We supply flying clubs and model-car racers, who keep asking for a small, quick servo that survives hard use in crowded models. We want our own mini digital servo: a pulse comes in by wire and an arm turns to the matching angle.

1. Volume is 30,000 a year. It is a middle-priced product: buyers pay for strength, not for finish.
2. At 8.4 V it must give 0.74 N m at stall and turn at 1,200 degrees per second. At 3.7 V it must still give 0.3 N m at stall.
3. It must hold 0.15 N m continuously.
4. The output must take the 74 N side pull of a 10 mm arm at stall.
5. Pulses of 900 to 2,100 µs command 135 degrees of travel. If a hand or a fault drives the arm further, it must stop within half a turn, even at stall torque, and spare the angle sensor.
6. Free play at the arm must stay under 1.5 degrees.
7. The body stands between two bearers 23.2 mm apart, in a bay 12.2 mm wide. One bearer goes in after the servo, and the lead leaves beneath it. Two screws, 28 mm apart, hold the servo down.
8. Leaving the lead aside, it may be 36 mm long over its mounting lugs and 35 mm high overall.
9. Mass may be 21 g with the lead.
10. It takes existing arms: 25-tooth spline, 5.9 mm over the tips, M3 screw.
11. It needs at least 130 mm of lead, with the universal three-way plug at 2.54 mm pitch.
12. It works inside a closed model, with vibration but no water.
13. Clubs change worn gears themselves, with hand tools and no soldering.
14. We are a small precision moulding and turning shop. Our gear hobs cut nothing finer than module 0.3, and our grinder cannot enter bores of a millimetre or two.

The designer's answer:

**What the arm asks of the motor**

The bay is 12.2 mm wide, so the body is 12 x 23 mm in plan. With walls of about 0.85 mm, the largest round motor is 10 mm across. An iron-cored motor costs less, but its slots pull the rotor toward fixed angles, which hinders small corrections. I take a coreless motor, 10 x 12 mm, with a 2.5 ohm winding.

With 0.1 ohm in the bridge and shunt and 0.03 ohm in the fuse, it draws 8.4 / 2.63 = 3.2 A at stall and gives 5.9 mN m. Four gear meshes pass on perhaps 75 to 82%. Stall torque then needs a ratio of at least 0.74 / (0.0059 x 0.75) = 167. The motor's free speed of 43,000 rpm against 200 rpm at the arm allows at most 215. I choose 169, near the low end, so that speed has the larger reserve.

**Standing the motor up**

A motor lying along the case takes 14.1 mm with its shaft. Of the 21.4 mm inside, 7.3 mm remains, and the angle sensor is 7.4 mm square. It would also need a right-angle first mesh. Standing upright at one end, the motor leaves the other end to the sensor and the output, and every gear can be a plain spur gear.

From the floor upward come the board, the motor and sensor, a 1 mm deck, the gears, and the upper output bearing. The body is 27.5 mm high and the spline ends at 31.2 mm.

**Four meshes on two pins**

Three meshes would be simpler. The output wheel is limited by the case to 32 teeth of module 0.3, which gives 2.67 : 1 against a 12-tooth pinion. The other two meshes would then need 8 : 1 each. Even at module 0.15, an 88-tooth wheel is 13.2 mm across, wider than the case.

So there are four meshes: 11 : 51, 16 : 56, 11 : 43 and 12 : 32. The second and third both have centres 5.4 mm apart, so the first and third gears share one pin. The second gear's pin lies only 0.75 mm from the motor's axis. It stands on a moulded hood over the motor pinion, and the hood is open at one side where the first wheel meets that pinion.

The main pin is 1.5 mm hardened steel. The third gear's two tooth loads, 154 and 65 N, bend it between the faces of its two bushes with about 250 N mm, which is some 750 MPa. A 1 mm pin would see over 2,500 MPa.

Both pins end in brass bushes. At the top of the main pin, about 150 N spreads over 2.3 x 2.4 mm of plastic, or 27 MPa. The bare pin, 2.1 mm deep in the plastic, would press with about 48 MPa.

**Teeth finer than our hobs**

Hobbing everything at module 0.3 would make the first wheel over 15 mm across. The output wheel itself is module 0.3, but its spline is finer. Each gear is therefore moulded whole from steel powder, in 16MnCr5, and case-hardened. The bores of the compound gears and the motor pinion are broached while soft, since we cannot grind them afterwards.

Brass would be easier to make. The last mesh carries 0.74 / 0.0048 = 154 N on a face of 2.75 mm, and its tooth roots see an estimated 600 MPa, which is beyond brass. I estimate 2,100 MPa on the flanks at stall. That suits short peaks only, and life needs a test.

The pinions are shifted outward and their wheels inward by the same amount, which strengthens the small teeth and keeps the centres. Backlash comes off the wheels: 0.025 mm in the last mesh, and up to 0.04 mm in the fast ones, where the arm hardly feels it.

**Holding the output**

At stall the last mesh pushes the shaft with 164 N, of which the upper bearing takes 120 N. The arm's 74 N pull acts above both bearings and adds 104 N. The worst total is 224 N. A plain bush with a friction of 0.1 would lose 224 N x 3 mm x 0.1 = 0.07 N m, while at the low estimate the torque reserve is only 0.01 N m. So the upper bearing is a ball bearing. The lower one is too, as a plain bush there could still take all of the reserve.

The upper one is 6 x 10 x 2.5 mm. Its bore lets the 5.9 mm spline pass, so the cover lifts straight off. It works at about its static rating, and a 12 mm bearing would be as wide as the case. The lower one is 3 x 7 x 3 mm. Outer rings are pressed into the plastic. The shaft is a push fit in the inner rings and floats 0.15 mm endwise.

**Stopping and sensing**

A lug moulded under the output wheel meets two plastic faces 90 degrees each side of neutral. The potentiometer covers 220 degrees, so it is spared as long as those faces hold. At stall torque the lug pushes with about 195 N on 0.6 x 4.9 mm, near 66 MPa, and it also bends the plastic leg behind the face. That is a stop for rare faults, not for daily use.

The sensor's split blade is squeezed by 0.1 mm in the shaft's slot, so it adds no lost motion.

**A case that opens both ways**

A two-part case would need a separate deck plate for the gears. Instead there are three mouldings in 30% glass-filled nylon. The middle one includes the deck, takes the motor from below and takes the gears from above. Whether 30,000 a year pays for the moulds is still to be reckoned. All three parts draw straight up and down, with 0.5 degrees of draft on their outer walls, and the lead's opening lies half in each side of the lower joint, so none of their moulds needs a slide.

The mounting lugs, 1.5 mm thick, belong to the top cover, which also holds the upper bearing. Most of the arm's pull therefore reaches the bearers through one part. Four 1.2 x 20 mm screws from below clamp all three. The top is stepped, because the upper bearing's seat ends at 26.85 mm and the main pin's bush at 26.5 mm, both above its lowest level of 26.3 mm. The small dimple carries no function.

**Board, current and lead**

The board is 0.8 mm thick and trapped between the case parts. A 0.1 mm polyester film, die-cut, keeps it off the motor. Motor tags and sensor pins solder straight into it, so the only wires are the lead's three. The motor's tags differ in width, which fixes its polarity.

The lead leaves through a nitrile rubber grommet that the joint squeezes. The bought plug is rated for 3 A lasting and 5 A peak. The controller cuts a stall back to 0.6 A after 0.4 s, and pulling the plug cuts the drive. A shorted transistor could overheat the lead and start a fire before anyone opens the model, so a fast 3 A chip fuse sits in the board's supply, between the motor and the sensor's pins. The most that the controller allows, 3.5 A, is 17% above the fuse's rating and too brief to open it at one stall. Many hard starts in a hot case could still wear it out, and if it opens in use the arm goes dead. That the fuse outlasts them, and that it clears a short before the lead overheats, is to be tested. A fault that leaves the bridge on with the arm at its stop draws only 3.2 A, which the fuse does not clear. A cut-out that works without the controller must be added before release.

**Putting it together, and opening it again**

Pins go into their lower bushes, and these into the middle case over an anvil. The lower bearing follows. The motor gets its pinion now, as the hood covers it later. Board, lead, film, motor and sensor are assembled and soldered in the open and enter from below as one unit, with adhesive round the motor. The board sets the motor's angle before the adhesive cures.

The first, second and third gears drop onto their pins, then the output goes in with the sensor at neutral. The greased train is closed by the top cover, which already holds its bearing and bushes. The bottom cover and screws come last.

For service, four screws free the top cover and every gear on the pins lifts out by hand. The motor and its bonded pinion are not a club repair.

**Check against the brief**

- Stall torque at 8.4 V: 5.9 mN m x 169 x 0.75 = 0.75 N m at the low estimate. Not shown: that is only 1% over, with the fuse's resistance counted but not the lead's or a warm winding's; to be tested with the fuse in place. If it falls short, the ratio must rise, for which the speed leaves room.
- Stall torque at 3.7 V: 0.33 N m against 0.3 by the same working. Met on paper with a cold winding; a warm one is to be tested too.
- Speed: 43,000 / 169 gives about 1,520 degrees per second unloaded, against 1,200. Met on paper.
- Lasting 0.15 N m: about 0.6 A and 0.9 W in the winding. I estimate a 75 K rise; to be tested. At the low efficiency it takes 0.64 A, over the controller's cut-back of 0.6 A, so that limit must be raised if the winding's heat allows.
- Side pull at stall: the upper bearing has no margin. To be tested; if its tracks dent, one of the same size with more balls must replace it.
- Travel: 67.5 degrees each way, 135 in all. Met.
- Stops: in place at about 90 degrees each way. Their strength at stall torque is to be tested, once the leg's bending and the blow of a running motor are worked out.
- Free play: the teeth account for about 0.5 degrees, and I expect 1 degree with the pins' play. The tolerances of the moulded gears and their centres must still be added. To be tested.
- Mount: the body is 23 x 12 mm for a space of 23.2 x 12.2 mm, and the 2.6 mm slots are 28 mm apart. The grommet lies 15.3 mm below the lugs, which leaves room for the later bearer. Met.
- Size: 32.6 mm over the lugs against 36, 31.2 mm high against 35. Met.
- Mass: 17.5 g by design; even with another 1.5 g for lead and plug it stays at 19 g, against 21. Met.
- Spline of 25 teeth and 5.9 mm, M3 arm screw, three-way plug at 2.54 mm and 150 mm lead against 130: met.
- Environment: nothing seals the spline, and the upper bearing is open. A closed model keeps water away, but dust can enter; a shielded bearing, 3 mm wide, or a seal must be tried. Vibration is to be tested.
- Gear change with hand tools: met for the output gear and the three gears on the pins; missed for the motor pinion, which is bonded on. From release we sell the middle case as a spare, with both gear pins, lower bearing, motor, pinion, sensor, board and lead fitted, so that a club only moves the other gears and the covers across; it will cost a good part of a new servo. The miss stays open until the clubs have been asked whether that will do.
- Shop limits: no gear is hobbed and no small bore is ground. Who sinters, hardens and broaches the gears is still to be settled.
- Price: not costed; moulds, gears and bought parts must be priced before release.

design.py (build123d, millimetres) builds the pieces and their assembly, and ends with product, the parts list, where each made piece names the folder of its shop programs. Its other words: bodies: what moves as one, the first standing still; joins: how the copies of a body hold; joints: a tree, each at 0 in the pose drawn; couples: gears, screws, belts and cables; cables: drawn only; order: each copy with the way it comes from, and how far; show: about six seconds of the product at work; stands: false if it is held, hung or bolted down; mounted: what a wall, door or bench holds; yearly: how many are made in a year; spec: the ratings, loads, sizes and flows of such a product; drives: what moves each axis; tools: tool points with their payload. Part 1 of 2:

FILE: design.py
"""Mini digital coreless servo: moulded case, four metal spur meshes, two ball bearings, 25-tooth output."""

import math
from collections import namedtuple

from build123d import *


# Case
LENGTH, WIDTH, HEIGHT = 23, 12, 27.5
CORNER_R, EDGE_R = 0.5, 0.3
DRAFT = 0.5
WALL, INSIDE_R, FLOOR_R = 0.8, 0.4, 0.25
LOW_SEAM_Z, DECK_Z = 3.5, 15.9  # the two joints of the case
SEAM_CHAMFER = 0.15
LIP_PLAY, LIP_H = 0.05, 0.8
OUTPUT_Y = 5.8

# Top face: a round boss and two tongues, each one step above the next
STEP, STEP_RUN, STEP_R, STEP_FOOT_R = 0.4, 0.45, 0.5, 0.2
NARROW_Z, WIDE_Z, BASE_Z = HEIGHT - STEP, HEIGHT - 2 * STEP, HEIGHT - 3 * STEP
BOSS_D = 10.9
Tongue = namedtuple("Tongue", "width end_y shoulder_r")
NARROW_TONGUE, WIDE_TONGUE = Tongue(4.3, -7.6, 7.3), Tongue(8.3, -9.6, 10.1)
TONGUE_BLEND_R, TONGUE_CORNER_R = 2.3, 0.7
FADE_Y, FADE_R = -7.2, 6  # the rounded edge of the base level runs out along the sides
DIMPLE_Y, DIMPLE_D, DIMPLE_DEPTH, PIP_D = -10.3, 1.4, 0.3, 0.4
SPLINE_HOLE_D = 6.1

# Mounting tabs
TAB_SPAN, TAB_TOP_Z, TAB_R, TAB_EDGE_R = 32.6, 22.5, 1, 0.2
TAB_T = 1.5
TAB_Z = TAB_TOP_Z - TAB_T
SLOT_W, SLOT_PITCH = 2.6, 28

# Case screws, thread-forming
SCREW_D, SCREW_L, SCREW_PITCH = 1.2, 20, 0.4
SCREW_HEAD_D, SCREW_HEAD_H, SCREW_SEAT_Z = 2, 0.8, 1
SCREW_GRID = (9.2, 20.2)
CLEAR_D, PILOT_D, PILOT_DEPTH = 1.3, 1, 6
POST_R, COVER_POST_R, NOTCH_R, LEDGE_R = 1.5, 1.3, 1.1, 1.9

# Gear train, 169 : 1; each pinion is shifted out as far as its wheel is shifted in
# A mesh's backlash comes off its wheel; the fast meshes have the most, as the output hardly feels it.
Gear = namedtuple("Gear", "module teeth shift backlash angle", defaults=(0, 20))
MOTOR_PINION, FIRST_WHEEL = Gear(0.15, 11, 0.4), Gear(0.15, 51, -0.4, 0.04)
FIRST_PINION, SECOND_WHEEL = Gear(0.15, 16, 0.5), Gear(0.15, 56, -0.5, 0.04)
SECOND_PINION, THIRD_WHEEL = Gear(0.2, 11, 0.45), Gear(0.2, 43, -0.45, 0.03)
THIRD_PINION, OUTPUT_WHEEL = Gear(0.3, 12, 0.5), Gear(0.3, 32, -0.5, 0.025)
TIP_PLAY = 0.15  # between what turns and the plastic beside it
MAIN_Y = OUTPUT_Y - OUTPUT_WHEEL.module * (THIRD_PINION.teeth + OUTPUT_WHEEL.teeth) / 2
SECOND_Y = MAIN_Y - THIRD_WHEEL.module * (SECOND_PINION.teeth + THIRD_WHEEL.teeth) / 2
MOTOR_Y = MAIN_Y - FIRST_WHEEL.module * (MOTOR_PINION.teeth + FIRST_WHEEL.teeth) / 2

# Fits, on the diameter
RUN_PLAY, CLOSE_PLAY = 0.05, 0.02
BORE_PLAY, PUSH_PLAY = 0.015, 0.005  # a gear's broached bore on its pin; a pin in the cover's bush, and a journal in its bearing
SEAT_PRESS, BUSH_PRESS = 0.03, 0.02  # in plastic: a bearing, a smooth bush
DECK_PRESS, HOOD_PRESS = 0.04, 0.015  # the two knurled bushes, as turned; the knurl's crests rise beyond that and bite into the plastic
PIN_PRESS = 0.01  # a pin in its lower bush
BREAK, LEAD_IN, MOUTH_ANGLE = 0.1, 0.3, 60

# Gear pins: each is pressed flush into a short, knurled brass bush below, and pushes into a smooth one in the top cover
MAIN_PIN_D, MAIN_PIN_L = 1.5, 11.3
SECOND_PIN_D, SECOND_PIN_L = 0.8, 6
END_PLAY = 0.2  # end float of the gears on a pin together
Bush = namedtuple("Bush", "outside bore length mouth knurled", defaults=(False,))
MAIN_BUSH = Bush(3.4, MAIN_PIN_D - PIN_PRESS, 1.15, BREAK, True)
MAIN_TOP_BUSH = Bush(2.3, MAIN_PIN_D + PUSH_PLAY, 2.4, LEAD_IN)
HOOD_BUSH = Bush(1.6, SECOND_PIN_D - PIN_PRESS, 1, BREAK, True)
SECOND_BUSH = Bush(2.2, SECOND_PIN_D + PUSH_PLAY, 2, LEAD_IN)

# Compound gears: a wheel with its pinion on top
# Every gear has teeth or a spline finer than the smallest hob, so it is moulded whole from steel powder
Pair = namedtuple("Pair", "wheel pinion z face length bore")
FIRST = Pair(FIRST_WHEEL, FIRST_PINION, 16.15, 0.8, 3.2, MAIN_PIN_D + BORE_PLAY)
SECOND = Pair(SECOND_WHEEL, SECOND_PINION, 18.25, 0.8, 3, SECOND_PIN_D + BORE_PLAY)
THIRD = Pair(THIRD_WHEEL, THIRD_PINION, FIRST.z + FIRST.length, 1.7, 4.65, MAIN_PIN_D + BORE_PLAY)
MOTOR_PINION_Z, MOTOR_PINION_L = 15.6, 1.4

# Output: the 25-tooth hobby servo spline, 5.9 over the tips, with an M3 arm screw
SPLINE, SPLINE_D, SPLINE_TOP_Z = Gear(0.22, 25, 0, 0.01, 30), 5.9, 31.2
SPLINE_CHAMFER_W, SPLINE_CHAMFER_H = 0.4, 0.2
ARM_SCREW_D, ARM_SCREW_PITCH, COUNTERSINK_D = 3, 0.5, 3.5
ARM_THREAD_L, ARM_DRILL_L, DRILL_POINT = 6, 7.5, 140
OUTPUT_GEAR_Z, OUTPUT_FACE, OUTPUT_FLOAT = 21.25, 2.75, 0.15
SHANK_D, COLLAR_D, OUTPUT_END_Z = 3.8, 6.8, 11.4
DRIVE_SLOT_W, DRIVE_SLOT_DEPTH = 1.4, 1.5  # for the potentiometer's blade
OUTPUT_CHAMFER = 0.3
LUG_W, LUG_R, LUG_Z = 1.5, 4.15, 16.1  # the stop lug under the wheel
TRAVEL = 67.5  # each way, for pulses of 900 to 2100 us; the lug meets its stops at 90

# Ball bearings MR106 (open) and 683ZZ: each outer ring is pressed home on a shoulder of the case,
# and the output is a push fit in both inner rings and floats between them
Bearing = namedtuple("Bearing", "bore outside width ring z")
UPPER_BEARING = Bearing(6, 10, 2.5, 0.5, 24.35)
LOWER_BEARING = Bearing(3, 7, 3, 0.65, DECK_Z - 3)
UPPER_SEAT_Z, COLLAR_Z = UPPER_BEARING.z + UPPER_BEARING.width, UPPER_BEARING.z - OUTPUT_FLOAT

MOTOR_D, MOTOR_L, MOTOR_Z = 10, 12, 14.9
MOTOR_SHAFT_D, MOTOR_SHAFT_L, SHAFT_FLAT = 0.8, 2.1, 0.1
MOTOR_NOSE_D, MOTOR_NOSE_H = 3.5, 0.6
MOTOR_TAG_PITCH, MOTOR_TAG_T, MOTOR_TAG_L = 6.8, 0.25, 1.4
MOTOR_TAG_WS = (0.9, 1.3)  # minus and plus: the wide tag enters only its own hole in the board
GLUE_GAP = 0.1
CRUSH_R, CRUSH_L, CRUSH = 0.4, 9, 0.03  # ribs that hold it upright in the adhesive

POT_W, POT_H, POT_CORNER_R, POT_Z = 7.4, 3.2, 1.5, 9.2
POT_PILOT_D, POT_PILOT_H, POT_SHAFT_D = 5, 1.4, 2.5
POT_BLADE_Z, POT_BLADE_L, POT_BLADE_SLIT = 1.5, 2, 0.4
BLADE_PINCH = 0.1  # the slot bends the blade's two leaves together by this, so there is no lost motion
POT_PIN_PITCH, POT_PIN_Y, POT_PIN_W, POT_PIN_T = 1.6, -1.6, 0.9, 0.25
POT_TAIL_W, POT_TAIL_L = 0.5, 1.3

# Inside of the case
CEILING_Z = BASE_Z - WALL
COVER_ROOM_R = 5.1
MAIN_BOSS_D, SECOND_BOSS_D = 4.2, 3.8
MAIN_BOSS_Z, SECOND_BOSS_Z = (pair.z + pair.length + END_PLAY / 2 for pair in (THIRD, SECOND))
HOOD_R, HOOD_BUSH_Z = 2.8, SECOND.z - END_PLAY / 2
HOOD_UNDER_Z = HOOD_BUSH_Z - HOOD_BUSH.length
HOOD_TOP_Z = HOOD_UNDER_Z + WALL
SHUT_OFF = 3  # draft where steel shuts on steel
STOP_WALL_Z, STOP_L = 21, 4.5
POT_RIB_PITCH, POT_BOSS_Z = 2.6, POT_Z + 0.1
FOOT_X, FOOT_Y = 4.3, -1.8  # feet and ledges that trap the board
KEY_L, KEY_H = 1.7, 1

# Board and film
BOARD_Z, BOARD_T, BOARD_W = 2, 0.8, 10
BOARD_ENDS_Y = (-10.5, 9.7)
BOARD_PLAY, ROUTER_R = 0.1, 0.5
MOTOR_HOLE_DS, POT_HOLE_D, POT_HOLE_Y = (1.1, 1.5), 0.8, OUTPUT_Y + POT_PIN_Y
LEAD_PAD_PITCH, LEAD_PAD_Y = 1.6, 7.9
FUSE_L, FUSE_W, FUSE_H, FUSE_Y = 3.2, 1.6, 0.6, 2.2  # between the motor and the potentiometer's pins
FILM_T, FILM_NOTCH_W = 0.1, 3
BOARD_TOP_Z, LEDGE_Z = BOARD_Z + BOARD_T, BOARD_Z - BOARD_PLAY

# Lead, grommet and plug
WIRE_D, GROMMET_END_Y = 1.3, 20.4
LEAD_L, LEAD_LEAN, LEAD_LEAN_R = 150, 12, 35
LEAD_OUT, LEAD_TURN_R = 40, 12
NECK_W, NECK_H = 3 * WIRE_D + 2 * WALL, WIRE_D + 2 * WALL
NECK_SQUEEZE = 0.25  # the seam presses the neck's rubber onto the wires by 16 per cent
BOOT_W, BOOT_H, FLANGE_H, GROMMET_R = 6.8, 4.4, 4.3, 1.2
PLUG_W, PLUG_L, PLUG_H, PLUG_PITCH = 7.9, 14, 2.6, 2.54  # universal (JR) servo plug
SOCKET_W, SOCKET_L = 1.7, 11

ON_BASE = (Align.CENTER, Align.CENTER, Align.MIN)
UNDER = (Align.CENTER, Align.CENTER, Align.MAX)


def level(z):
    return Plane.XY.offset(z)


def lean(height):
    """How far a drafted wall moves over a height."""
    return height * math.tan(math.radians(DRAFT))


def drafted(outline, from_z, to_z, angle=DRAFT):
    """An outline drawn up or down from one level to another, narrowing by the draft."""
    way = (0, 0, math.copysign(1, to_z - from_z))
    with BuildPart(mode=Mode.PRIVATE) as prisms:
        for face in (level(from_z) * outline).faces():
            with BuildPart() as prism:
                extrude(face, abs(to_z - from_z), way)
                draft(prism.faces().filter_by(Plane.XY, reverse=True), Plane((0, 0, from_z), z_dir=way), angle)
    return prisms.part


def seat(diameter, depth, lead_in, angle=90):
    """A flat-bottomed hole down from z = 0, with a chamfered mouth."""
    radius, flare = diameter / 2, lead_in * math.tan(math.radians(angle / 2))
    with BuildPart(mode=Mode.PRIVATE) as hole:
        with BuildSketch(Plane.XZ):
            Polygon((0, 0), (0, -depth), (radius, -depth), (radius, -lead_in), (radius + flare, 0), align=None)
        revolve(axis=Axis.Z)
    return hole.part


def case_outline():
    with BuildSketch(mode=Mode.PRIVATE) as outline:
        RectangleRounded(WIDTH, LENGTH, CORNER_R)
    return outline.sketch


def polar(radius, degrees):
    return radius * math.cos(math.radians(degrees)), radius * math.sin(math.radians(degrees))


def tip_d(gear):
    return gear.module * (gear.teeth + 2 + 2 * gear.shift)


def root_d(gear):
    return gear.module * (gear.teeth - 2.5 + 2 * gear.shift)


def base_r(gear):
    return gear.module * gear.teeth / 2 * math.cos(math.radians(gear.angle))


def half_tooth(gear, radius):
    """Half the angle that an involute tooth fills at a radius."""
    pressure, here = math.radians(gear.angle), math.acos(min(base_r(gear) / radius, 1))
    at_pitch = (math.pi / 2 + 2 * gear.shift * math.tan(pressure) - gear.backlash / gear.module) / gear.teeth
    return math.degrees(at_pitch + math.tan(pressure) - pressure - math.tan(here) + here)


def meshed(gear, turn, mate, toward):
    """The turn of the mate, which lies in the direction toward, that puts it in mesh with a gear."""
    return toward + 180 - 180 / mate.teeth + (toward - turn) * gear.teeth / mate.teeth


def gear_outline(gear):
    """Involute teeth with round roots, the first tooth on +x."""
    pitch, tip, root = 360 / gear.teeth, tip_d(gear) / 2, root_d(gear) / 2
    foot = root + gear.module * (0.2 if gear.angle == 20 else 0.08)
    start = max(foot, base_r(gear))
    radii = [start + (tip - start) * (k / 4) ** 1.5 for k in range(5)]
    with BuildSketch(mode=Mode.PRIVATE) as outline:
        with BuildLine():
            for middle in (k * pitch for k in range(gear.teeth)):
                rising, falling = ([polar(r, middle + side * half_tooth(gear, r)) for r in radii] for side in (-1, 1))
                half = half_tooth(gear, foot)
                if start > foot:
                    Line(polar(foot, middle - half), rising[0])
                    Line(polar(foot, middle + half), falling[0])
                Spline(*rising)
                ThreePointArc(rising[-1], polar(tip, middle), falling[-1])
                Spline(*falling)
                ThreePointArc(polar(foot, middle + half), polar(root, middle + pitch / 2), polar(foot, middle + pitch - half))
        make_face()
    return outline.sketch


def corner_pieces(radius):
    """A square with one round corner about each case screw, open toward the case's corner."""
    with BuildSketch(mode=Mode.PRIVATE) as corners:
        with GridLocations(SCREW_GRID[0] + 2 * radius, SCREW_GRID[1] + 2 * radius, 2, 2):
            RectangleRounded(4 * radius, 4 * radius, radius)
    return corners.sketch


def room_outline(post_r, inset=0.0):
    """The room inside the case's walls and between its four screw posts."""
    with BuildSketch(mode=Mode.PRIVATE) as room:
        Rectangle(WIDTH - 2 * (WALL + inset), LENGTH - 2 * (WALL + inset))
        add(corner_pieces(post_r + inset), mode=Mode.SUBTRACT)
    return room.sketch


def rounded(outline):
    """An outline with its outer corners rounded."""
    with BuildSketch(mode=Mode.PRIVATE) as soft:
        add(outline)
        offset(amount=-INSIDE_R)
        offset(amount=INSIDE_R)
    return soft.sketch


def hollow(outline, from_z, to_z):
    """A drafted room with round inside corners, from its open side to its floor."""
    with BuildPart(mode=Mode.PRIVATE) as room:
        add(drafted(rounded(outline), from_z, to_z))
        fillet(room.edges().filter_by_position(Axis.Z, to_z - BREAK, to_z + BREAK), FLOOR_R)
    return room.part


def tongue_outline(tongue):
    """A tongue's foot: it leaves an arc about the output by a blend on each side."""
    half, shoulder = tongue.width / 2, tongue.shoulder_r
    blend_x = half + TONGUE_BLEND_R
    blend_y = OUTPUT_Y - math.sqrt((shoulder + TONGUE_BLEND_R) ** 2 - blend_x**2)
    share = shoulder / (shoulder + TONGUE_BLEND_R)
    meet = (blend_x * share, OUTPUT_Y + (blend_y - OUTPUT_Y) * share)
    with BuildSketch(mode=Mode.PRIVATE) as outline:
        with BuildLine():
            for side in (-1, 1):
                corner = [(side * (half - TONGUE_CORNER_R), tongue.end_y), (side * half, tongue.end_y + TONGUE_CORNER_R)]
                RadiusArc(*corner, -side * TONGUE_CORNER_R)
                Line(corner[1], (side * half, blend_y))
                RadiusArc((side * half, blend_y), (side * meet[0], meet[1]), side * TONGUE_BLEND_R)
                RadiusArc((side * meet[0], meet[1]), (side * shoulder, OUTPUT_Y), -side * shoulder)
                Line((side * shoulder, OUTPUT_Y), (side * shoulder, LENGTH / 2 + 2))
            Line((TONGUE_CORNER_R - half, tongue.end_y), (half - TONGUE_CORNER_R, tongue.end_y))
            Line((-shoulder, LENGTH / 2 + 2), (shoulder, LENGTH / 2 + 2))
        make_face()
    return outline.sketch


def step(outline, z):
    """One step of the top face: a sloping edge, blended at its top and at its foot, on a pad that is sunk into the level below."""
    with BuildSketch(mode=Mode.PRIVATE) as pad:
        add(outline)
        offset(amount=BREAK, kind=Kind.INTERSECTION)
    with BuildPart(mode=Mode.PRIVATE) as raised:
        add(drafted(outline, z, z + STEP, math.degrees(math.atan(STEP_RUN / STEP))))
        fillet(raised.edges().group_by(Axis.Z)[-1], STEP_R)
        extrude(level(z) * pad.sketch, -EDGE_R / 2)
        ledge = raised.faces().filter_by(Plane.XY).sort_by(Axis.Z)[1]
        fillet(ledge.inner_wires()[0].edges(), STEP_FOOT_R)
    return raised.part


def top_relief():
    """The base level, with its rounded far end, and the two tongues, all wider than the case."""
    inset = 2 * lean((BASE_Z - TAB_Z) / 2)
    flare = WIDTH - inset + 2 * FADE_R
    with BuildPart(mode=Mode.PRIVATE) as relief:
        with BuildSketch(level(TAB_Z)):
            with Locations((0, FADE_Y)):
                Rectangle(flare, LENGTH + 2, align=(Align.CENTER, Align.MIN))
            with GridLocations(flare, 1, 2, 1), Locations((0, FADE_Y)):
                Circle(FADE_R, mode=Mode.SUBTRACT)
            RectangleRounded(WIDTH - inset, LENGTH - inset, CORNER_R)
        extrude(amount=BASE_Z - TAB_Z)
        fillet(relief.edges().group_by(Axis.Z)[-1].filter_by(lambda e: e.center().Y < FADE_Y + FADE_R - 1), EDGE_R)
        with Locations((0, 0, BASE_Z - 1)):  # lower down the walls keep their draft
            Box(2 * flare, 2 * LENGTH, HEIGHT, align=UNDER)
        for tongue, z in ((WIDE_TONGUE, BASE_Z), (NARROW_TONGUE, WIDE_Z)):
            add(step(tongue_outline(tongue), z))
    return relief.part


def tabs():
    """Both mounting tabs as one plate, with a soft upper edge."""
    with BuildSketch(mode=Mode.PRIVATE) as outline:
        Rectangle(WIDTH, TAB_SPAN)
        with GridLocations(1, SLOT_PITCH + TAB_SPAN / 2, 1, 2):
            SlotCenterToCenter(TAB_SPAN / 2, SLOT_W, rotation=90, mode=Mode.SUBTRACT)
        fillet(outline.vertices().filter_by(lambda v: abs(v.Y) > TAB_SPAN / 2 - 0.01), TAB_R)
    with BuildPart(mode=Mode.PRIVATE) as plate:
        add(drafted(outline.sketch, TAB_Z, TAB_TOP_Z))
        fillet(plate.edges().group_by(Axis.Z)[-1], TAB_EDGE_R)
    return plate.part


def output_room():
    """The room for the output wheel, which leads the upper bearing into its seat; a relief clears the inner ring."""
    room_r, seat_r = COVER_ROOM_R - lean(OUTPUT_GEAR_Z - DECK_Z), (UPPER_BEARING.outside - SEAT_PRESS) / 2
    relief_r, relief_z = UPPER_BEARING.bore / 2 + 1.5 * UPPER_BEARING.ring, UPPER_SEAT_Z + BREAK
    with BuildPart(mode=Mode.PRIVATE) as room:
        with BuildSketch(Plane.XZ):
            Polygon(
                (0, DECK_Z), (COVER_ROOM_R, DECK_Z), (room_r, OUTPUT_GEAR_Z), (room_r, MAIN_BOSS_Z), (seat_r, MAIN_BOSS_Z + LEAD_IN), (seat_r, UPPER_SEAT_Z),
                (relief_r, UPPER_SEAT_Z), (relief_r, relief_z), (SPLINE_HOLE_D / 2, relief_z), (SPLINE_HOLE_D / 2, SPLINE_TOP_Z), (0, SPLINE_TOP_Z),
                align=None,
            )
        revolve(axis=Axis.Z)
    return room.part


def make_top_cover():
    with BuildPart() as cover:
        add(drafted(case_outline(), TAB_Z, NARROW_Z))
        fillet(cover.edges().group_by(Axis.Z)[-1], EDGE_R)
        add(top_relief(), mode=Mode.INTERSECT)
        with BuildSketch(mode=Mode.PRIVATE) as boss, Locations((0, OUTPUT_Y)):
            Circle(BOSS_D / 2)
        add(step(boss.sketch, NARROW_Z))
        add(drafted(case_outline(), TAB_Z, DECK_Z))  # skirt
        chamfer(cover.edges().group_by(Axis.Z)[0], SEAM_CHAMFER)
        add(tabs())

        dimple_r = (DIMPLE_D**2 / 4 + DIMPLE_DEPTH**2) / (2 * DIMPLE_DEPTH)
        with Locations((0, DIMPLE_Y, BASE_Z + dimple_r - DIMPLE_DEPTH)):
            Sphere(dimple_r, mode=Mode.SUBTRACT)
        with Locations((0, DIMPLE_Y, BASE_Z - DIMPLE_DEPTH / 2)):
            Cylinder(PIP_D / 2, DIMPLE_DEPTH, align=UNDER)

        add(hollow(room_outline(COVER_POST_R - LIP_PLAY, LIP_PLAY), DECK_Z, CEILING_Z), mode=Mode.SUBTRACT)  # gear room
        with BuildSketch(level(MAIN_BOSS_Z)):  # bearing bulkhead, main boss and their ribs
            with Locations((0, OUTPUT_Y)):
                Rectangle(WIDTH - WALL, LENGTH - WALL - 2 * OUTPUT_Y)
            with Locations((0, (OUTPUT_Y + MAIN_Y) / 2)):
                Rectangle(WIDTH - WALL, OUTPUT_Y - MAIN_Y + WALL)
            with Locations((0, MAIN_Y)):
                Circle(MAIN_BOSS_D / 2)
                Rectangle(WALL, MAIN_Y - SECOND_Y, align=(Align.CENTER, Align.MAX))
        extrude(amount=CEILING_Z - MAIN_BOSS_Z)
        with BuildSketch(mode=Mode.PRIVATE) as second_boss:  # second boss, braced to the side walls
            with Locations((0, SECOND_Y)):
                Circle(SECOND_BOSS_D / 2)
                Rectangle(WIDTH - WALL, WALL + 2 * lean(CEILING_Z - SECOND_BOSS_Z))
        add(drafted(second_boss.sketch, CEILING_Z, SECOND_BOSS_Z))

        with Locations((0, OUTPUT_Y)):
            add(output_room(), mode=Mode.SUBTRACT)
        with Locations(Location((0, MAIN_Y, MAIN_BOSS_Z), (180, 0, 0))):
            add(seat(MAIN_TOP_BUSH.outside - BUSH_PRESS, MAIN_TOP_BUSH.length, LEAD_IN, MOUTH_ANGLE / 2), mode=Mode.SUBTRACT)
        with Locations(Location((0, SECOND_Y, SECOND_BOSS_Z), (180, 0, 0))):  # the boss is cored beyond the bush
            add(seat(SECOND_BUSH.outside - BUSH_PRESS, SECOND_BUSH.length, LEAD_IN, MOUTH_ANGLE / 2), mode=Mode.SUBTRACT)
            Cylinder(SECOND_PIN_D / 2 + 2 * BREAK, CEILING_Z - SECOND_BOSS_Z, align=UNDER, mode=Mode.SUBTRACT)
        with Locations(Location((0, 0, DECK_Z), (180, 0, 0))), GridLocations(*SCREW_GRID, 2, 2):
            CounterSinkHole(PILOT_D / 2, SCREW_D / 2, PILOT_DEPTH, 60)
    return cover.part


def grommet_window():
    """The opening in the lower seam, which squeezes the grommet's neck."""
    with BuildPart(mode=Mode.PRIVATE) as window:
        with BuildSketch(Plane.XZ.offset(-LENGTH / 2)):
            with Locations((0, LOW_SEAM_Z)):
                SlotOverall(NECK_W - NECK_SQUEEZE, NECK_H - NECK_SQUEEZE)
        extrude(amount=WALL + 2 * BREAK, both=True)
    return window.part


def stop_wall_outline():
    """A horseshoe that pilots the top cover. The faces of its two thick legs are the hard stops, 180 degrees apart."""
    outer_r, face_y = COVER_ROOM_R - LIP_PLAY, OUTPUT_Y - LUG_W / 2
    with BuildSketch(mode=Mode.PRIVATE) as wall:
        with Locations((0, OUTPUT_Y)):
            Circle(outer_r)
            Rectangle(2 * outer_r, LUG_W, align=(Align.CENTER, Align.MAX))
            Circle(outer_r - WALL, mode=Mode.SUBTRACT)
        with Locations((0, face_y)):
            Rectangle(2 * outer_r, STOP_L, align=(Align.CENTER, Align.MAX))
        with Locations((0, OUTPUT_Y)):
            Circle(LOWER_BEARING.outside / 2 + CLOSE_PLAY, mode=Mode.SUBTRACT)
        with Locations((0, MAIN_Y)):
            Circle(tip_d(THIRD_WHEEL) / 2 + TIP_PLAY, mode=Mode.SUBTRACT)
    return wall.sketch


def crush_rib():
    """A round rib down from z = 0, pointed where the motor meets it."""
    with BuildPart(mode=Mode.PRIVATE) as rib:
        Cylinder(CRUSH_R, CRUSH_L, align=UNDER)
        with Locations((0, 0, -CRUSH_L)):
            Cone(CRUSH_R / 4, CRUSH_R, 3 * CRUSH_R, align=UNDER)
    return rib.part


def make_middle_case():
    side_x = WIDTH / 2 - WALL
    bore_r = (MOTOR_D + GLUE_GAP) / 2
    mouth_r = bore_r + lean(MOTOR_Z - LOW_SEAM_Z)
    with BuildPart() as case:
        add(drafted(case_outline(), LOW_SEAM_Z, DECK_Z))
        chamfer(case.edges().group_by(Axis.Z)[0], SEAM_CHAMFER)
        with Locations((0, MOTOR_Y, LOW_SEAM_Z)):  # motor pocket
            Cone(mouth_r, bore_r, MOTOR_Z - LOW_SEAM_Z, align=ON_BASE, mode=Mode.SUBTRACT)
        with Locations((0, MOTOR_Y, MOTOR_Z)), PolarLocations(MOTOR_D / 2 + CRUSH_R - CRUSH, 4, start_angle=45):
            add(crush_rib())
        with BuildSketch(mode=Mode.PRIVATE) as sensor_room:
            add(room_outline(POST_R))
            with Locations((0, FOOT_Y + WALL / 2)):
                Rectangle(WIDTH, LENGTH, align=(Align.CENTER, Align.MAX), mode=Mode.SUBTRACT)
            with Locations((0, MOTOR_Y)):
                Circle(mouth_r + WALL, mode=Mode.SUBTRACT)
        add(hollow(sensor_room.sketch, LOW_SEAM_Z, MOTOR_Z), mode=Mode.SUBTRACT)

        with BuildSketch(mode=Mode.PRIVATE) as bearing_boss:  # it joins the end wall and its two posts
            with Locations((0, OUTPUT_Y)):
                Circle(LOWER_BEARING.outside / 2 + WALL)
            with Locations((0, OUTPUT_Y + POT_RIB_PITCH / 2)):
                Rectangle(WIDTH - WALL, (LENGTH - WALL - POT_RIB_PITCH) / 2 - OUTPUT_Y, align=(Align.CENTER, Align.MIN))
        add(drafted(bearing_boss.sketch, MOTOR_Z, LOWER_BEARING.z - WALL))
        boss_r = POT_PILOT_D / 2 + WALL
        with Locations((0, OUTPUT_Y, POT_BOSS_Z)):  # boss that centres the potentiometer
            Cone(boss_r, boss_r + lean(MOTOR_Z - POT_BOSS_Z), MOTOR_Z - POT_BOSS_Z, align=ON_BASE)
        rib_t = WALL + 2 * lean(MOTOR_Z - BOARD_TOP_Z)
        for inner_x, low_z in ((boss_r - WALL, POT_BOSS_Z), ((POT_W + BREAK) / 2, POT_Z - POT_H), (FOOT_X, LOW_SEAM_Z)):
            outer_x = side_x + WALL / 2
            with BuildSketch(mode=Mode.PRIVATE) as ribs:  # in three steps: they brace the boss and flank the potentiometer
                with Locations((0, OUTPUT_Y)), GridLocations(inner_x + outer_x, POT_RIB_PITCH, 2, 2):
                    Rectangle(outer_x - inner_x, rib_t)
            add(drafted(ribs.sketch, MOTOR_Z, low_z))
        with BuildSketch(level(LOW_SEAM_Z)):  # feet: they enter the bottom cover and hold the board down
            with Locations(*[(0, y) for y in (FOOT_Y, OUTPUT_Y - POT_RIB_PITCH / 2, OUTPUT_Y + POT_RIB_PITCH / 2)]):
                with GridLocations(FOOT_X + side_x + LIP_PLAY, 1, 2, 1):
                    Rectangle(side_x - FOOT_X - 3 * LIP_PLAY, WALL)
        extrude(amount=BOARD_TOP_Z - LOW_SEAM_Z)
        add(grommet_window(), mode=Mode.SUBTRACT)

        with BuildSketch(mode=Mode.PRIVATE) as lip:  # it locates the top cover
            add(rounded(room_outline(COVER_POST_R - LIP_PLAY, 2 * LIP_PLAY)))
            add(room_outline(COVER_POST_R - LIP_PLAY, 2 * LIP_PLAY + WALL), mode=Mode.SUBTRACT)
            with Locations((0, FOOT_Y - WALL)):
                Rectangle(WIDTH, LENGTH, align=(Align.CENTER, Align.MIN), mode=Mode.SUBTRACT)
        add(drafted(lip.sketch, DECK_Z, DECK_Z + LIP_H, 4 * DRAFT))

        with BuildSketch(mode=Mode.PRIVATE) as hood:  # over the motor pinion; the first wheel drops past it
            with Locations((0, MOTOR_Y)):
                Circle(HOOD_R)
            with Locations((0, MAIN_Y)):
                Circle(tip_d(FIRST_WHEEL) / 2 + TIP_PLAY, mode=Mode.SUBTRACT)
        add(drafted(hood.sketch, DECK_Z, HOOD_TOP_Z))
        add(pinion_room(), mode=Mode.SUBTRACT)
        with Locations((0, SECOND_Y, HOOD_TOP_Z)):
            add(seat(HOOD_BUSH.outside - HOOD_PRESS, HOOD_TOP_Z - HOOD_UNDER_Z, BREAK, MOUTH_ANGLE), mode=Mode.SUBTRACT)

        with Locations((0, MAIN_Y, DECK_Z)):
            add(seat(MAIN_BUSH.outside - DECK_PRESS, DECK_Z - MOTOR_Z, BREAK), mode=Mode.SUBTRACT)
        with Locations((0, OUTPUT_Y, DECK_Z)):
            add(seat(LOWER_BEARING.outside - SEAT_PRESS, LOWER_BEARING.width, LEAD_IN), mode=Mode.SUBTRACT)
        with Locations(Location((0, OUTPUT_Y, POT_BOSS_Z), (180, 0, 0))):
            add(seat(POT_PILOT_D + RUN_PLAY, LOWER_BEARING.z - POT_BOSS_Z, LEAD_IN), mode=Mode.SUBTRACT)
        add(drafted(stop_wall_outline(), DECK_Z - LEAD_IN, STOP_WALL_Z))
        half = (DECK_Z - LOW_SEAM_Z) / 2
        with Locations((0, 0, LOW_SEAM_Z + half)), GridLocations(*SCREW_GRID, 2, 2):  # drafted from both ends
            Cone(CLEAR_D / 2, CLEAR_D / 2 + lean(half), half, align=ON_BASE, mode=Mode.SUBTRACT)
            Cone(CLEAR_D / 2 + lean(half), CLEAR_D / 2, half, align=UNDER, mode=Mode.SUBTRACT)
    return case.part


def pinion_room():
    """The bore that centres the motor's nose, and the room under the hood."""
    nose_d = MOTOR_NOSE_D + CLOSE_PLAY
    with BuildPart(mode=Mode.PRIVATE) as room:
        with Locations(Location((0, MOTOR_Y, MOTOR_Z), (180, 0, 0))):
            add(seat(nose_d, DECK_Z - MOTOR_Z, 2 * BREAK))
        with BuildSketch(level(DECK_Z)), Locations((0, MOTOR_Y)):
            Circle(nose_d / 2)
        extrude(amount=HOOD_UNDER_Z - DECK_Z, taper=SHUT_OFF)
    return room.part


def make_bottom_cover():
    side_x = WIDTH / 2 - WALL
    with BuildPart() as cover:
        add(drafted(case_outline(), LOW_SEAM_Z, 0))
        fillet(cover.edges().group_by(Axis.Z)[0], EDGE_R)
        add(hollow(room_outline(POST_R), LOW_SEAM_Z, WALL), mode=Mode.SUBTRACT)
        with BuildSketch(level(WALL)):  # ledges under the board
            add(corner_pieces(LEDGE_R))
            for y, length in ((FOOT_Y, WALL), (OUTPUT_Y, POT_RIB_PITCH + WALL)):
                with Locations((0, y)), GridLocations(FOOT_X + WIDTH / 2, 1, 2, 1):
                    Rectangle(WIDTH / 2 - FOOT_X, length)
            Rectangle(WIDTH - WALL, LENGTH - WALL, mode=Mode.INTERSECT)
        extrude(amount=LEDGE_Z - WALL)
        for outer_x, top_z in ((side_x + BREAK, LOW_SEAM_Z), (side_x - LIP_PLAY, LOW_SEAM_Z + KEY_H)):
            with BuildSketch(level(LEDGE_Z)):  # keys: they pass the board's notches and enter between the ribs above
                with Locations((0, OUTPUT_Y)), GridLocations(FOOT_X + outer_x, 1, 2, 1):
                    Rectangle(outer_x - FOOT_X, KEY_L)
            extrude(amount=top_z - LEDGE_Z)
        chamfer(cover.edges().group_by(Axis.Z)[-1], 2 * BREAK)
        with BuildSketch():  # the screw heads lie in open corners
            add(corner_pieces(NOTCH_R))
        extrude(amount=SCREW_SEAT_Z, mode=Mode.SUBTRACT)
        with GridLocations(*SCREW_GRID, 2, 2):
            Cylinder(CLEAR_D / 2, LOW_SEAM_Z, align=ON_BASE, mode=Mode.SUBTRACT)
        add(grommet_window(), mode=Mode.SUBTRACT)
    return cover.part


def point_length(diameter):
    return diameter / 2 / math.tan(math.radians(DRILL_POINT / 2))


def drilled(diameter, depth):
    """A blind hole down from z = 0, with the drill's point."""
    with BuildPart(mode=Mode.PRIVATE) as hole:
        with BuildSketch(Plane.XZ):
            Polygon((0, 0), (0, -depth - point_length(diameter)), (diameter / 2, -depth), (diameter / 2, 0), align=None)
        revolve(axis=Axis.Z)
    return hole.part


def output_profile():
    """Radius and height of the output's round outline, from its lower end."""
    gear_top, tip = OUTPUT_GEAR_Z + OUTPUT_FACE, tip_d(OUTPUT_WHEEL) / 2
    stub, journal = ((bearing.bore - PUSH_PLAY) / 2 for bearing in (LOWER_BEARING, UPPER_BEARING))
    corners = [
        (stub - OUTPUT_CHAMFER / 2, OUTPUT_END_Z), (stub, OUTPUT_END_Z + OUTPUT_CHAMFER), (stub, DECK_Z),
        (SHANK_D / 2, DECK_Z), (SHANK_D / 2 + lean(OUTPUT_GEAR_Z - DECK_Z), OUTPUT_GEAR_Z),
        (tip + BREAK, OUTPUT_GEAR_Z), (tip + BREAK, gear_top),
        (COLLAR_D / 2, gear_top), (COLLAR_D / 2, COLLAR_Z), (journal, COLLAR_Z), (journal, UPPER_SEAT_Z),
        (SPLINE_D / 2, UPPER_SEAT_Z + BREAK), (SPLINE_D / 2, SPLINE_TOP_Z - SPLINE_CHAMFER_H), (SPLINE_D / 2 - SPLINE_CHAMFER_W, SPLINE_TOP_Z),
    ]
    return [(r, z - OUTPUT_END_Z) for r, z in corners]


def output_blank(profile):
    """The output as it is moulded: its teeth, the stop lug and the drive slot."""
    top, wheel_z = profile[-1][1], OUTPUT_GEAR_Z - OUTPUT_END_Z
    with BuildPart(mode=Mode.PRIVATE) as blank:
        with BuildSketch(Plane.XZ):
            Polygon((0, 0), *profile, (0, top), align=None)
        revolve(axis=Axis.Z)
        for gear, low, high in ((OUTPUT_WHEEL, wheel_z, wheel_z + OUTPUT_FACE), (SPLINE, HEIGHT - STEP - OUTPUT_END_Z, top)):
            with BuildSketch(level(low)):
                Circle(tip_d(gear))
                add(gear_outline(gear), mode=Mode.SUBTRACT)
            extrude(amount=high - low, mode=Mode.SUBTRACT)
        with BuildSketch(mode=Mode.PRIVATE) as lug:
            Rectangle(2 * LUG_R, LUG_W, align=(Align.MAX, Align.CENTER))
            Circle(LUG_R, mode=Mode.INTERSECT)
        add(drafted(lug.sketch, wheel_z, LUG_Z - OUTPUT_END_Z))
        half = DRIVE_SLOT_W / 2
        with BuildSketch(Plane.YZ):  # drive slot with a flared mouth
            Polygon((0, 0), (half + 2 * BREAK, 0), (half, LEAD_IN), (half, DRIVE_SLOT_DEPTH), (0, DRIVE_SLOT_DEPTH), align=None)
            mirror(about=Plane.YZ)
        extrude(amount=SHANK_D, both=True, mode=Mode.SUBTRACT)
    return blank.part


def make_output_gear():
    arm_hole = drilled(ARM_SCREW_D - ARM_SCREW_PITCH, ARM_DRILL_L)
    with BuildPart() as output:
        add(output_blank(output_profile()))
        with Locations((0, 0, SPLINE_TOP_Z - OUTPUT_END_Z)):
            CounterSinkHole(ARM_SCREW_D / 2, COUNTERSINK_D / 2, ARM_THREAD_L, 90)
            add(arm_hole, mode=Mode.SUBTRACT)
    return output.part


def compound_gear(pair):
    with BuildPart() as gear:
        extrude(gear_outline(pair.wheel), pair.face)
        extrude(gear_outline(pair.pinion), pair.length)
        with Locations(Rotation(180, 0, 0)):
            add(seat(pair.bore, pair.length, LEAD_IN, MOUTH_ANGLE), mode=Mode.SUBTRACT)
    return gear.part


def make_first_gear():
    return compound_gear(FIRST)


def make_second_gear():
    return compound_gear(SECOND)


def make_third_gear():
    return compound_gear(THIRD)


def flatted(diameter):
    """The section of the motor's shaft at its flat, or of a bore that fits it."""
    with BuildSketch(mode=Mode.PRIVATE) as section:
        Circle(diameter / 2)
        with Locations((diameter / 2 - SHAFT_FLAT, 0)):
            Rectangle(diameter, diameter, align=(Align.MIN, Align.CENTER), mode=Mode.SUBTRACT)
    return section.sketch


def pinion_mouth():
    """The lead-in of the motor pinion's bore, up from z = 0; it reaches in as far as the flat."""
    with BuildPart(mode=Mode.PRIVATE) as mouth, Locations(Rotation(180, 0, 0)):
        add(seat(MOTOR_SHAFT_D - 2 * SHAFT_FLAT, MOTOR_PINION_L, LEAD_IN, MOUTH_ANGLE))
    return mouth.part


def make_motor_pinion():
    """The flat carries the torque and retaining compound keeps it on, so the thin, hard hub is not stretched."""
    with BuildPart() as part:
        extrude(gear_outline(MOTOR_PINION), MOTOR_PINION_L)
        extrude(flatted(MOTOR_SHAFT_D + CLOSE_PLAY), MOTOR_PINION_L, mode=Mode.SUBTRACT)
        add(pinion_mouth(), mode=Mode.SUBTRACT)
    return part.part


def bush(size):
    """The pin enters at z = 0, and the other end leads into the plastic."""
    with BuildPart() as part:
        Cylinder(size.outside / 2, size.length, align=ON_BASE)  # a straight knurl is drawn smooth, at the diameter that it is rolled on
        chamfer(part.edges().group_by(Axis.Z)[-1], BREAK)
        with Locations(Rotation(180, 0, 0)):
            add(seat(size.bore, size.length, size.mouth, MOUTH_ANGLE), mode=Mode.SUBTRACT)
    return part.part


def make_main_bush():
    return bush(MAIN_BUSH)


def make_main_top_bush():
    return bush(MAIN_TOP_BUSH)


def make_hood_bush():
    return bush(HOOD_BUSH)


def make_second_bush():
    return bush(SECOND_BUSH)


def make_grommet():
    """The origin is the middle of the lead, in the outer face of the case."""
    across = lambda y: Plane.XZ.offset(-y)
    with BuildPart() as grommet:
        with BuildSketch(across(0)):
            RectangleRounded(BOOT_W, BOOT_H, GROMMET_R)
        with BuildSketch(across(GROMMET_END_Y - LENGTH / 2)):
            RectangleRounded(NECK_W, NECK_H, GROMMET_R)
        loft()
        with BuildSketch(across(0)):  # neck
            SlotOverall(NECK_W, NECK_H)
        extrude(amount=WALL + LIP_PLAY)
        with BuildSketch(across(-WALL - LIP_PLAY)):  # inner flange
            RectangleRounded(NECK_W, FLANGE_H, GROMMET_R)
        extrude(amount=WALL)
        with BuildSketch(across(0)):
            SlotOverall(3 * WIRE_D, WIRE_D)
        extrude(amount=GROMMET_END_Y, both=True, mode=Mode.SUBTRACT)
    return grommet.part


def board_outline():
    with BuildSketch(mode=Mode.PRIVATE) as outline:
        with Locations((0, sum(BOARD_ENDS_Y) / 2)):
            Rectangle(BOARD_W, BOARD_ENDS_Y[1] - BOARD_ENDS_Y[0])
        add(corner_pieces(POST_R + 2 * BOARD_PLAY), mode=Mode.SUBTRACT)
        with Locations((0, OUTPUT_Y)), GridLocations(2 * (FOOT_X - 2 * BOARD_PLAY + KEY_L), 1, 2, 1):
            RectangleRounded(2 * KEY_L, KEY_L + 3 * BOARD_PLAY, ROUTER_R, mode=Mode.SUBTRACT)
    return outline.sketch


def make_control_board():
    with BuildPart() as board:
        extrude(board_outline(), BOARD_T)
        for side, hole_d in zip((-1, 1), MOTOR_HOLE_DS):
            with Locations((side * MOTOR_TAG_PITCH / 2, MOTOR_Y)):
                Hole(hole_d / 2)
        with Locations((0, POT_HOLE_Y)), GridLocations(POT_PIN_PITCH, 1, 3, 1):
            Hole(POT_HOLE_D / 2)
    return board.part


def make_chip_fuse():
    with BuildPart() as fuse:
        Box(FUSE_L, FUSE_W, FUSE_H, align=ON_BASE)
    return fuse.part


def film_outline():
    with BuildSketch(mode=Mode.PRIVATE) as outline:
        Circle(MOTOR_D / 2)
        RectangleRounded(MOTOR_D, 2 * (FOOT_Y - WALL / 2 - BOARD_PLAY - MOTOR_Y), ROUTER_R)  # its corners lie against the feet
        with GridLocations(MOTOR_TAG_PITCH + MOTOR_D / 2 - min(MOTOR_HOLE_DS), 1, 2, 1):
            RectangleRounded(MOTOR_D / 2, FILM_NOTCH_W, ROUTER_R, mode=Mode.SUBTRACT)
    return outline.sketch


def make_insulating_film():
    with BuildPart() as film:
        extrude(film_outline(), FILM_T)
    return film.part


def make_motor_stator():
    """Steel shell, inner magnet on its bearing tube, and end cap with two tags; the front face is z = 0."""
    shell, cap, front = 0.5, 1, 0.6
    magnet_r, magnet_l, bearing_l = 3.6, 8, 1
    shell_r, bore_r = MOTOR_D / 2 - shell, (MOTOR_SHAFT_D + CLOSE_PLAY) / 2
    with BuildPart() as stator:
        Cylinder(MOTOR_D / 2, MOTOR_L, align=UNDER)
        fillet(stator.edges().group_by(Axis.Z)[-1], 0.4)
        Cylinder(MOTOR_NOSE_D / 2, MOTOR_NOSE_H, align=ON_BASE)
        chamfer(stator.edges().group_by(Axis.Z)[-1], BREAK)
        with Locations((0, 0, -front)):
            Cylinder(shell_r, MOTOR_L - front - cap, align=UNDER, mode=Mode.SUBTRACT)
            Cylinder(MOTOR_NOSE_D / 2, front, align=UNDER)
        with Locations((0, 0, -2 * front)):
            Cylinder(magnet_r, magnet_l, align=UNDER)
            Cylinder(MOTOR_SHAFT_D, magnet_l - bearing_l, align=UNDER, mode=Mode.SUBTRACT)
        with Locations((0, 0, cap - MOTOR_L)):
            Cylinder(bore_r, MOTOR_L + MOTOR_NOSE_H, align=ON_BASE, mode=Mode.SUBTRACT)
        for side, tag_w in zip((-1, 1), MOTOR_TAG_WS):
            with Locations((side * MOTOR_TAG_PITCH / 2, 0, -MOTOR_L)):
                Box(MOTOR_TAG_T, tag_w, MOTOR_TAG_L, align=UNDER)
        chamfer(stator.edges().group_by(Axis.Z)[0].filter_by(Axis.X), LEAD_IN)
    return stator.part


def make_motor_rotor():
    """Shaft, commutator and the self-supporting cup of wire."""
    cup_r, cup_t, cup_l, cup_z = 4.3, 0.5, 8.8, -10
    web, commutator_r, end_z = 0.5, 1, 1 + RUN_PLAY - MOTOR_L
    with BuildPart() as rotor:
        with Locations((0, 0, end_z)):
            Cylinder(MOTOR_SHAFT_D / 2, MOTOR_SHAFT_L - end_z, align=ON_BASE)
        chamfer(rotor.edges().filter_by(GeomType.CIRCLE), 1.5 * BREAK)
        with BuildSketch(level(MOTOR_PINION_Z + LEAD_IN / 2 - MOTOR_Z)):  # the pinion's mouth stops on the end of the flat
            Circle(MOTOR_SHAFT_D)
            add(flatted(MOTOR_SHAFT_D), mode=Mode.SUBTRACT)
        extrude(amount=MOTOR_SHAFT_L, mode=Mode.SUBTRACT)
        with BuildSketch(level(cup_z)):
            Circle(cup_r)
            Circle(cup_r - cup_t, mode=Mode.SUBTRACT)
        extrude(amount=cup_l)
        with Locations((0, 0, cup_z)):
            Cylinder(cup_r, web, align=ON_BASE)
            Cylinder(commutator_r, 1.5 * web, align=UNDER)
    return rotor.part


def make_potentiometer_body():
    """The top face is z = 0. The pins' shoulders stand on the board, and take the push of the output on the blade."""
    with BuildPart() as body:
        with BuildSketch():
            RectangleRounded(POT_W, POT_W, POT_CORNER_R)
        extrude(amount=-POT_H)
        chamfer(body.edges().group_by(Axis.Z)[-1], LEAD_IN)
        Cylinder(POT_PILOT_D / 2, POT_PILOT_H, align=ON_BASE)
        chamfer(body.edges().group_by(Axis.Z)[-1], 2 * BREAK)
        with Locations((0, 0, -WALL)):
            Cylinder(POT_W / 2 - WALL, POT_H - 2 * WALL, align=UNDER, mode=Mode.SUBTRACT)
            Cylinder((POT_SHAFT_D + RUN_PLAY) / 2, POT_H, align=ON_BASE, mode=Mode.SUBTRACT)
        with Locations((0, POT_PIN_Y, BOARD_TOP_Z - POT_Z)), GridLocations(POT_PIN_PITCH, 1, 3, 1):
            Box(POT_PIN_W, POT_PIN_T, POT_Z - POT_H - BOARD_TOP_Z, align=ON_BASE)
            Box(POT_TAIL_W, POT_PIN_T, POT_TAIL_L, align=UNDER)
        chamfer(body.edges().group_by(Axis.Z)[0].filter_by(Axis.Y), 1.5 * BREAK)
    return body.part


def make_potentiometer_shaft():
    """Wiper disc, and a shaft that ends in a split blade; the two leaves are drawn unbent."""
    slit, root, crest = POT_BLADE_SLIT / 2, (DRIVE_SLOT_W - BLADE_PINCH) / 2, (DRIVE_SLOT_W + BLADE_PINCH) / 2
    top = POT_BLADE_Z + POT_BLADE_L
    with BuildPart() as shaft:
        with BuildSketch(Plane.YZ):
            Polygon((slit, POT_BLADE_Z), (root, POT_BLADE_Z), (crest, top - LEAD_IN), (crest - 2 * BREAK, top), (slit, top), align=None)
            mirror(about=Plane.YZ)
        extrude(amount=POT_SHAFT_D, both=True)
        Cylinder(POT_SHAFT_D / 2, top, align=ON_BASE, mode=Mode.INTERSECT)
        with Locations((0, 0, -WALL - RUN_PLAY)):
            Cylinder(POT_W / 2 - WALL - 2 * BREAK, POT_H - 2 * (WALL + RUN_PLAY), align=UNDER)
            Cylinder(POT_SHAFT_D / 2, POT_BLADE_Z + WALL + RUN_PLAY, align=ON_BASE)
    return shaft.part


def ball_track(bearing, play):
    """The ring that the balls sweep; it runs in a groove of the inner ring."""
    ball_r = (bearing.outside - bearing.bore) / 8 + BREAK
    with BuildPart(mode=Mode.PRIVATE) as track:
        with Locations((0, 0, bearing.width / 2)):
            Torus(bearing.bore / 2 + bearing.ring + ball_r - 1.5 * BREAK, ball_r + play)
    return track.part


def inner_ring(bearing):
    with BuildPart() as ring:
        Cylinder(bearing.bore / 2 + bearing.ring, bearing.width, align=ON_BASE)
        Hole(bearing.bore / 2)
        chamfer(ring.edges().filter_by(GeomType.CIRCLE).sort_by(SortBy.RADIUS)[:2], BREAK)
        add(ball_track(bearing, CLOSE_PLAY), mode=Mode.SUBTRACT)
    return ring.part


def outer_ring(bearing):
    with BuildPart() as ring:
        Cylinder(bearing.outside / 2, bearing.width, align=ON_BASE)
        chamfer(ring.edges().filter_by(GeomType.CIRCLE), BREAK)
        with Locations((0, 0, 0), (0, 0, bearing.width)):
            Cylinder(bearing.outside / 2 - bearing.ring, 4 * BREAK, mode=Mode.SUBTRACT)
        Hole(bearing.bore / 2 + bearing.ring + CLOSE_PLAY)
        add(ball_track(bearing, 0))
    return ring.part


def make_upper_bearing_inner():
    return inner_ring(UPPER_BEARING)


def make_upper_bearing_outer():
    return outer_ring(UPPER_BEARING)


def make_lower_bearing_inner():
    return inner_ring(LOWER_BEARING)


def make_lower_bearing_outer():
    return outer_ring(LOWER_BEARING)


def dowel(diameter, length):
    with BuildPart() as pin:
        Cylinder(diameter / 2, length, align=ON_BASE)
        chamfer(pin.edges().filter_by(GeomType.CIRCLE), diameter / 8)
    return pin.part


def make_main_pin():
    return dowel(MAIN_PIN_D, MAIN_PIN_L)


def make_second_pin():
    return dowel(SECOND_PIN_D, SECOND_PIN_L)


def make_case_screw():
    recess_l, recess_w, recess_depth = 1.4, 0.3, 0.6
    with BuildPart() as screw:
        Cylinder(SCREW_D / 2, SCREW_L, align=UNDER)
        chamfer(screw.edges().group_by(Axis.Z)[0], 2 * BREAK)
        Cylinder(SCREW_HEAD_D / 2, SCREW_HEAD_H, align=ON_BASE)
        fillet(screw.edges().group_by(Axis.Z)[-1], SCREW_HEAD_H / 2)
        with Locations((0, 0, SCREW_HEAD_H)), PolarLocations(0, 2, angular_range=180):
            Box(recess_l, recess_w, recess_depth, align=UNDER, mode=Mode.SUBTRACT)
    return screw.part


def make_plug_housing():
    """The wires enter at y = 0 and the mouths face -y; two chamfers key it in the receiver."""
    key, mouth, window_l = 0.6, 1, 3
    with BuildPart() as housing:
        Box(PLUG_W, PLUG_L, PLUG_H, align=(Align.CENTER, Align.MAX, Align.CENTER))
        chamfer(housing.edges().filter_by(Axis.Y).group_by(Axis.Z)[0], key)
        with GridLocations(PLUG_PITCH, 1, 3, 1):
            Box(SOCKET_W, PLUG_L - mouth, SOCKET_W, align=(Align.CENTER, Align.MAX, Align.CENTER), mode=Mode.SUBTRACT)
            Box(mouth, 2 * PLUG_L, mouth, mode=Mode.SUBTRACT)
            with Locations((0, -PLUG_L / 2, 0)):
                Box(SOCKET_W - 2 * BREAK, window_l, PLUG_H, align=ON_BASE, mode=Mode.SUBTRACT)
    return housing.part


def make_plug_socket():
    """A crimped box contact for a 0.64 square pin; the crimp's mouth is y = 0."""
    pin, crimp_l = 0.64, 3
    with BuildPart() as socket:
        Box(SOCKET_W, SOCKET_L, SOCKET_W, align=(Align.CENTER, Align.MAX, Align.CENTER))
        with BuildSketch(Plane.XZ):
            Circle(WIRE_D / 2)
        extrude(amount=crimp_l, mode=Mode.SUBTRACT)
        with Locations((0, -SOCKET_L, 0)):
            Box(pin, SOCKET_L, pin, mode=Mode.SUBTRACT)
    return socket.part

def lead_stations():
    """Place and heading of the middle wire, from the grommet's mouth to the end of the turn."""
    x, y, heading, stations = 0, GROMMET_END_Y, 90, []
    runs = [(LEAD_LEAN_R, LEAD_LEAN), (None, LEAD_OUT), *[(LEAD_TURN_R, (180 - LEAD_LEAN) / 4)] * 4]
    used = GROMMET_END_Y - LENGTH / 2
    for k, (radius, amount) in enumerate(runs):
        chord = 2 * radius * math.sin(math.radians(amount / 2)) if radius else amount
        dx, dy = polar(chord, heading + (amount / 2 if radius else 0))
        x, y, heading = x + dx, y + dy, heading + (amount if radius else 0)
        used += radius * math.radians(amount) if radius else amount
        stations.append((x, y, WIRE_D / 2 if k else LOW_SEAM_Z, heading))
    return stations, (x, y - (LEAD_L - used), PLUG_H / 2)


LEAD_STATIONS, PLUG_AT = lead_stations()
SOCKET_Y = PLUG_AT[1] - (PLUG_L - SOCKET_L - 1)


def lead_wire(place, colour):
    """One of the lead's wires; place is -1, 0 or 1 across the ribbon."""
    out, back = [0, 1, 0], [0, -1, 0]
    way = [([place * LEAD_PAD_PITCH, LEAD_PAD_Y - 1, LOW_SEAM_Z], out)]
    way += [([place * WIRE_D, y, LOW_SEAM_Z], out) for y in (LENGTH / 2 - 2 * WALL, GROMMET_END_Y)]
    for x, y, z, heading in LEAD_STATIONS:
        dx, dy = polar(place * WIRE_D, heading - 90)
        way.append(([x + dx, y + dy, z], [*polar(1, heading), 0]))
    way.append(([PLUG_AT[0] - place * WIRE_D, PLUG_AT[1] + PLUG_L, WIRE_D / 2], back))
    way += [([PLUG_AT[0] - place * PLUG_PITCH, y, PLUG_AT[2]], back) for y in (PLUG_AT[1], SOCKET_Y - 2.8)]
    return {"d": WIRE_D, "finish": colour, "through": [["case", at, heading] for at, heading in way]}


OUTPUT_TURN = -90  # neutral: the stop lug points toward the lead
THIRD_TURN = meshed(OUTPUT_WHEEL, OUTPUT_TURN, THIRD_PINION, -90)
SECOND_TURN = meshed(THIRD_WHEEL, THIRD_TURN, SECOND_PINION, -90)
FIRST_TURN = meshed(SECOND_WHEEL, SECOND_TURN, FIRST_PINION, 90)
MOTOR_TURN = meshed(FIRST_WHEEL, FIRST_TURN, MOTOR_PINION, -90)

if __name__ == "__main__":
    screw, socket = make_case_screw(), make_plug_socket()
    screw_places = [Location((at.position.X, at.position.Y, SCREW_SEAT_Z), (180, 0, 0)) for at in GridLocations(*SCREW_GRID, 2, 2)]
    assembly = Compound(children=[
        Location() * make_middle_case(),  # Middle case-1
        Location() * make_top_cover(),  # Top cover-1
        Location() * make_bottom_cover(),  # Bottom cover-1
        *[place * screw for place in screw_places],  # Case screw
        Location((0, OUTPUT_Y, OUTPUT_END_Z), OUTPUT_TURN) * make_output_gear(),  # Output gear-1
        Location((0, OUTPUT_Y, UPPER_BEARING.z)) * make_upper_bearing_inner(),  # Upper bearing inner-1
        Location((0, OUTPUT_Y, UPPER_BEARING.z)) * make_upper_bearing_outer(),  # Upper bearing outer-1
        Location((0, OUTPUT_Y, LOWER_BEARING.z)) * make_lower_bearing_inner(),  # Lower bearing inner-1
        Location((0, OUTPUT_Y, LOWER_BEARING.z)) * make_lower_bearing_outer(),  # Lower bearing outer-1
        Location((0, MAIN_Y, MOTOR_Z)) * make_main_pin(),  # Main pin-1
        Location((0, MAIN_Y, MOTOR_Z + MAIN_BUSH.length), (180, 0, 0)) * make_main_bush(),  # Main bush-1
        Location((0, MAIN_Y, MAIN_BOSS_Z)) * make_main_top_bush(),  # Main top bush-1
        Location((0, SECOND_Y, HOOD_UNDER_Z)) * make_second_pin(),  # Second pin-1
        Location((0, SECOND_Y, HOOD_BUSH_Z), (180, 0, 0)) * make_hood_bush(),  # Hood bush-1
        Location((0, SECOND_Y, SECOND_BOSS_Z)) * make_second_bush(),  # Second bush-1
        Location((0, MAIN_Y, THIRD.z), THIRD_TURN) * make_third_gear(),  # Third gear-1
        Location((0, SECOND_Y, SECOND.z), SECOND_TURN) * make_second_gear(),  # Second gear-1
        Location((0, MAIN_Y, FIRST.z), FIRST_TURN) * make_first_gear(),  # First gear-1
        Location((0, MOTOR_Y, MOTOR_PINION_Z), MOTOR_TURN) * make_motor_pinion(),  # Motor pinion-1
        Location((0, MOTOR_Y, MOTOR_Z)) * make_motor_stator(),  # Motor stator-1
        Location((0, MOTOR_Y, MOTOR_Z), MOTOR_TURN) * make_motor_rotor(),  # Motor rotor-1
        Location((0, OUTPUT_Y, POT_Z)) * make_potentiometer_body(),  # Potentiometer body-1
        Location((0, OUTPUT_Y, POT_Z), OUTPUT_TURN) * make_potentiometer_shaft(),  # Potentiometer shaft-1
        Location((0, MOTOR_Y, BOARD_TOP_Z)) * make_insulating_film(),  # Insulating film-1
        Location((0, 0, BOARD_Z)) * make_control_board(),  # Control board-1
        Location((0, FUSE_Y, BOARD_TOP_Z)) * make_chip_fuse(),  # Chip fuse-1
        Location((0, LENGTH / 2, LOW_SEAM_Z)) * make_grommet(),  # Grommet-1
        Location(PLUG_AT) * make_plug_housing(),  # Plug housing-1
        *[Location((PLUG_AT[0] + place * PLUG_PITCH, SOCKET_Y, PLUG_AT[2])) * socket for place in (-1, 0, 1)],  # Plug socket
    ])

UP, DOWN = [0, 0, 1], [0, 0, -1]
CASE_PLASTIC = {"material": "PA6-GF30", "finish": "#1d1f26 plastic"}
GEAR_STEEL = {"material": "case-hardening steel 16MnCr5", "finish": "steel"}
BRASS = {"material": "brass C360", "finish": "brass"}
MOTOR = "coreless DC motor 10 x 12, shaft 0.8 with flat, 8.4 V, 2.5 ohm, 43000 rpm, stall 6.2 mN m at 3.35 A"
POTENTIOMETER = "servo potentiometer 7.4 mm, 5k linear, 220 degrees, split blade shaft, board pins, drag under 1 mN m"
PLUG = "universal (JR) servo plug, 3 crimp sockets at 2.54 mm, 3 A lasting, 5 A peak"
MR106, B683 = "miniature ball bearing MR106, open, 6 x 10 x 2.5", "miniature ball bearing 683ZZ 3 x 7 x 3"
SCREWS = [f"Case screw-{k}" for k in range(1, 5)]

product = {
    "name": "Mini digital coreless servo",
    "yearly": 30000,
    "pieces": {
        "Top cover": {"folder": "top_cover", **CASE_PLASTIC},
        "Middle case": {"folder": "middle_case", **CASE_PLASTIC},
        "Bottom cover": {"folder": "bottom_cover", **CASE_PLASTIC},
        "Output gear": {"folder": "output_gear", "material": "case-hardening steel 16MnCr5", "finish": "nickel"},
        "Third gear": {"folder": "third_gear", **GEAR_STEEL},
        "Second gear": {"folder": "second_gear", **GEAR_STEEL},
        "First gear": {"folder": "first_gear", **GEAR_STEEL},
        "Motor pinion": {"folder": "motor_pinion", **GEAR_STEEL},
        "Main bush": {"folder": "main_bush", **BRASS},
        "Main top bush": {"folder": "main_top_bush", **BRASS},
        "Hood bush": {"folder": "hood_bush", **BRASS},
        "Second bush": {"folder": "second_bush", **BRASS},
        "Grommet": {"folder": "grommet", "material": "rubber NBR", "finish": "black rubber"},
        "Insulating film": {"folder": "insulating_film", "material": "PET", "finish": "white plastic"},
        "Control board": {"folder": "control_board", "material": "FR4", "finish": "green plastic"},
        "Motor stator": {"bought": MOTOR, "material": "steel, nickel plated", "finish": "nickel", "grams": 3.9},
        "Motor rotor": {"bought": MOTOR, "material": "copper", "finish": "copper", "grams": 0.7},
        "Potentiometer body": {"bought": POTENTIOMETER, "material": "PBT", "finish": "green plastic", "grams": 0.3},
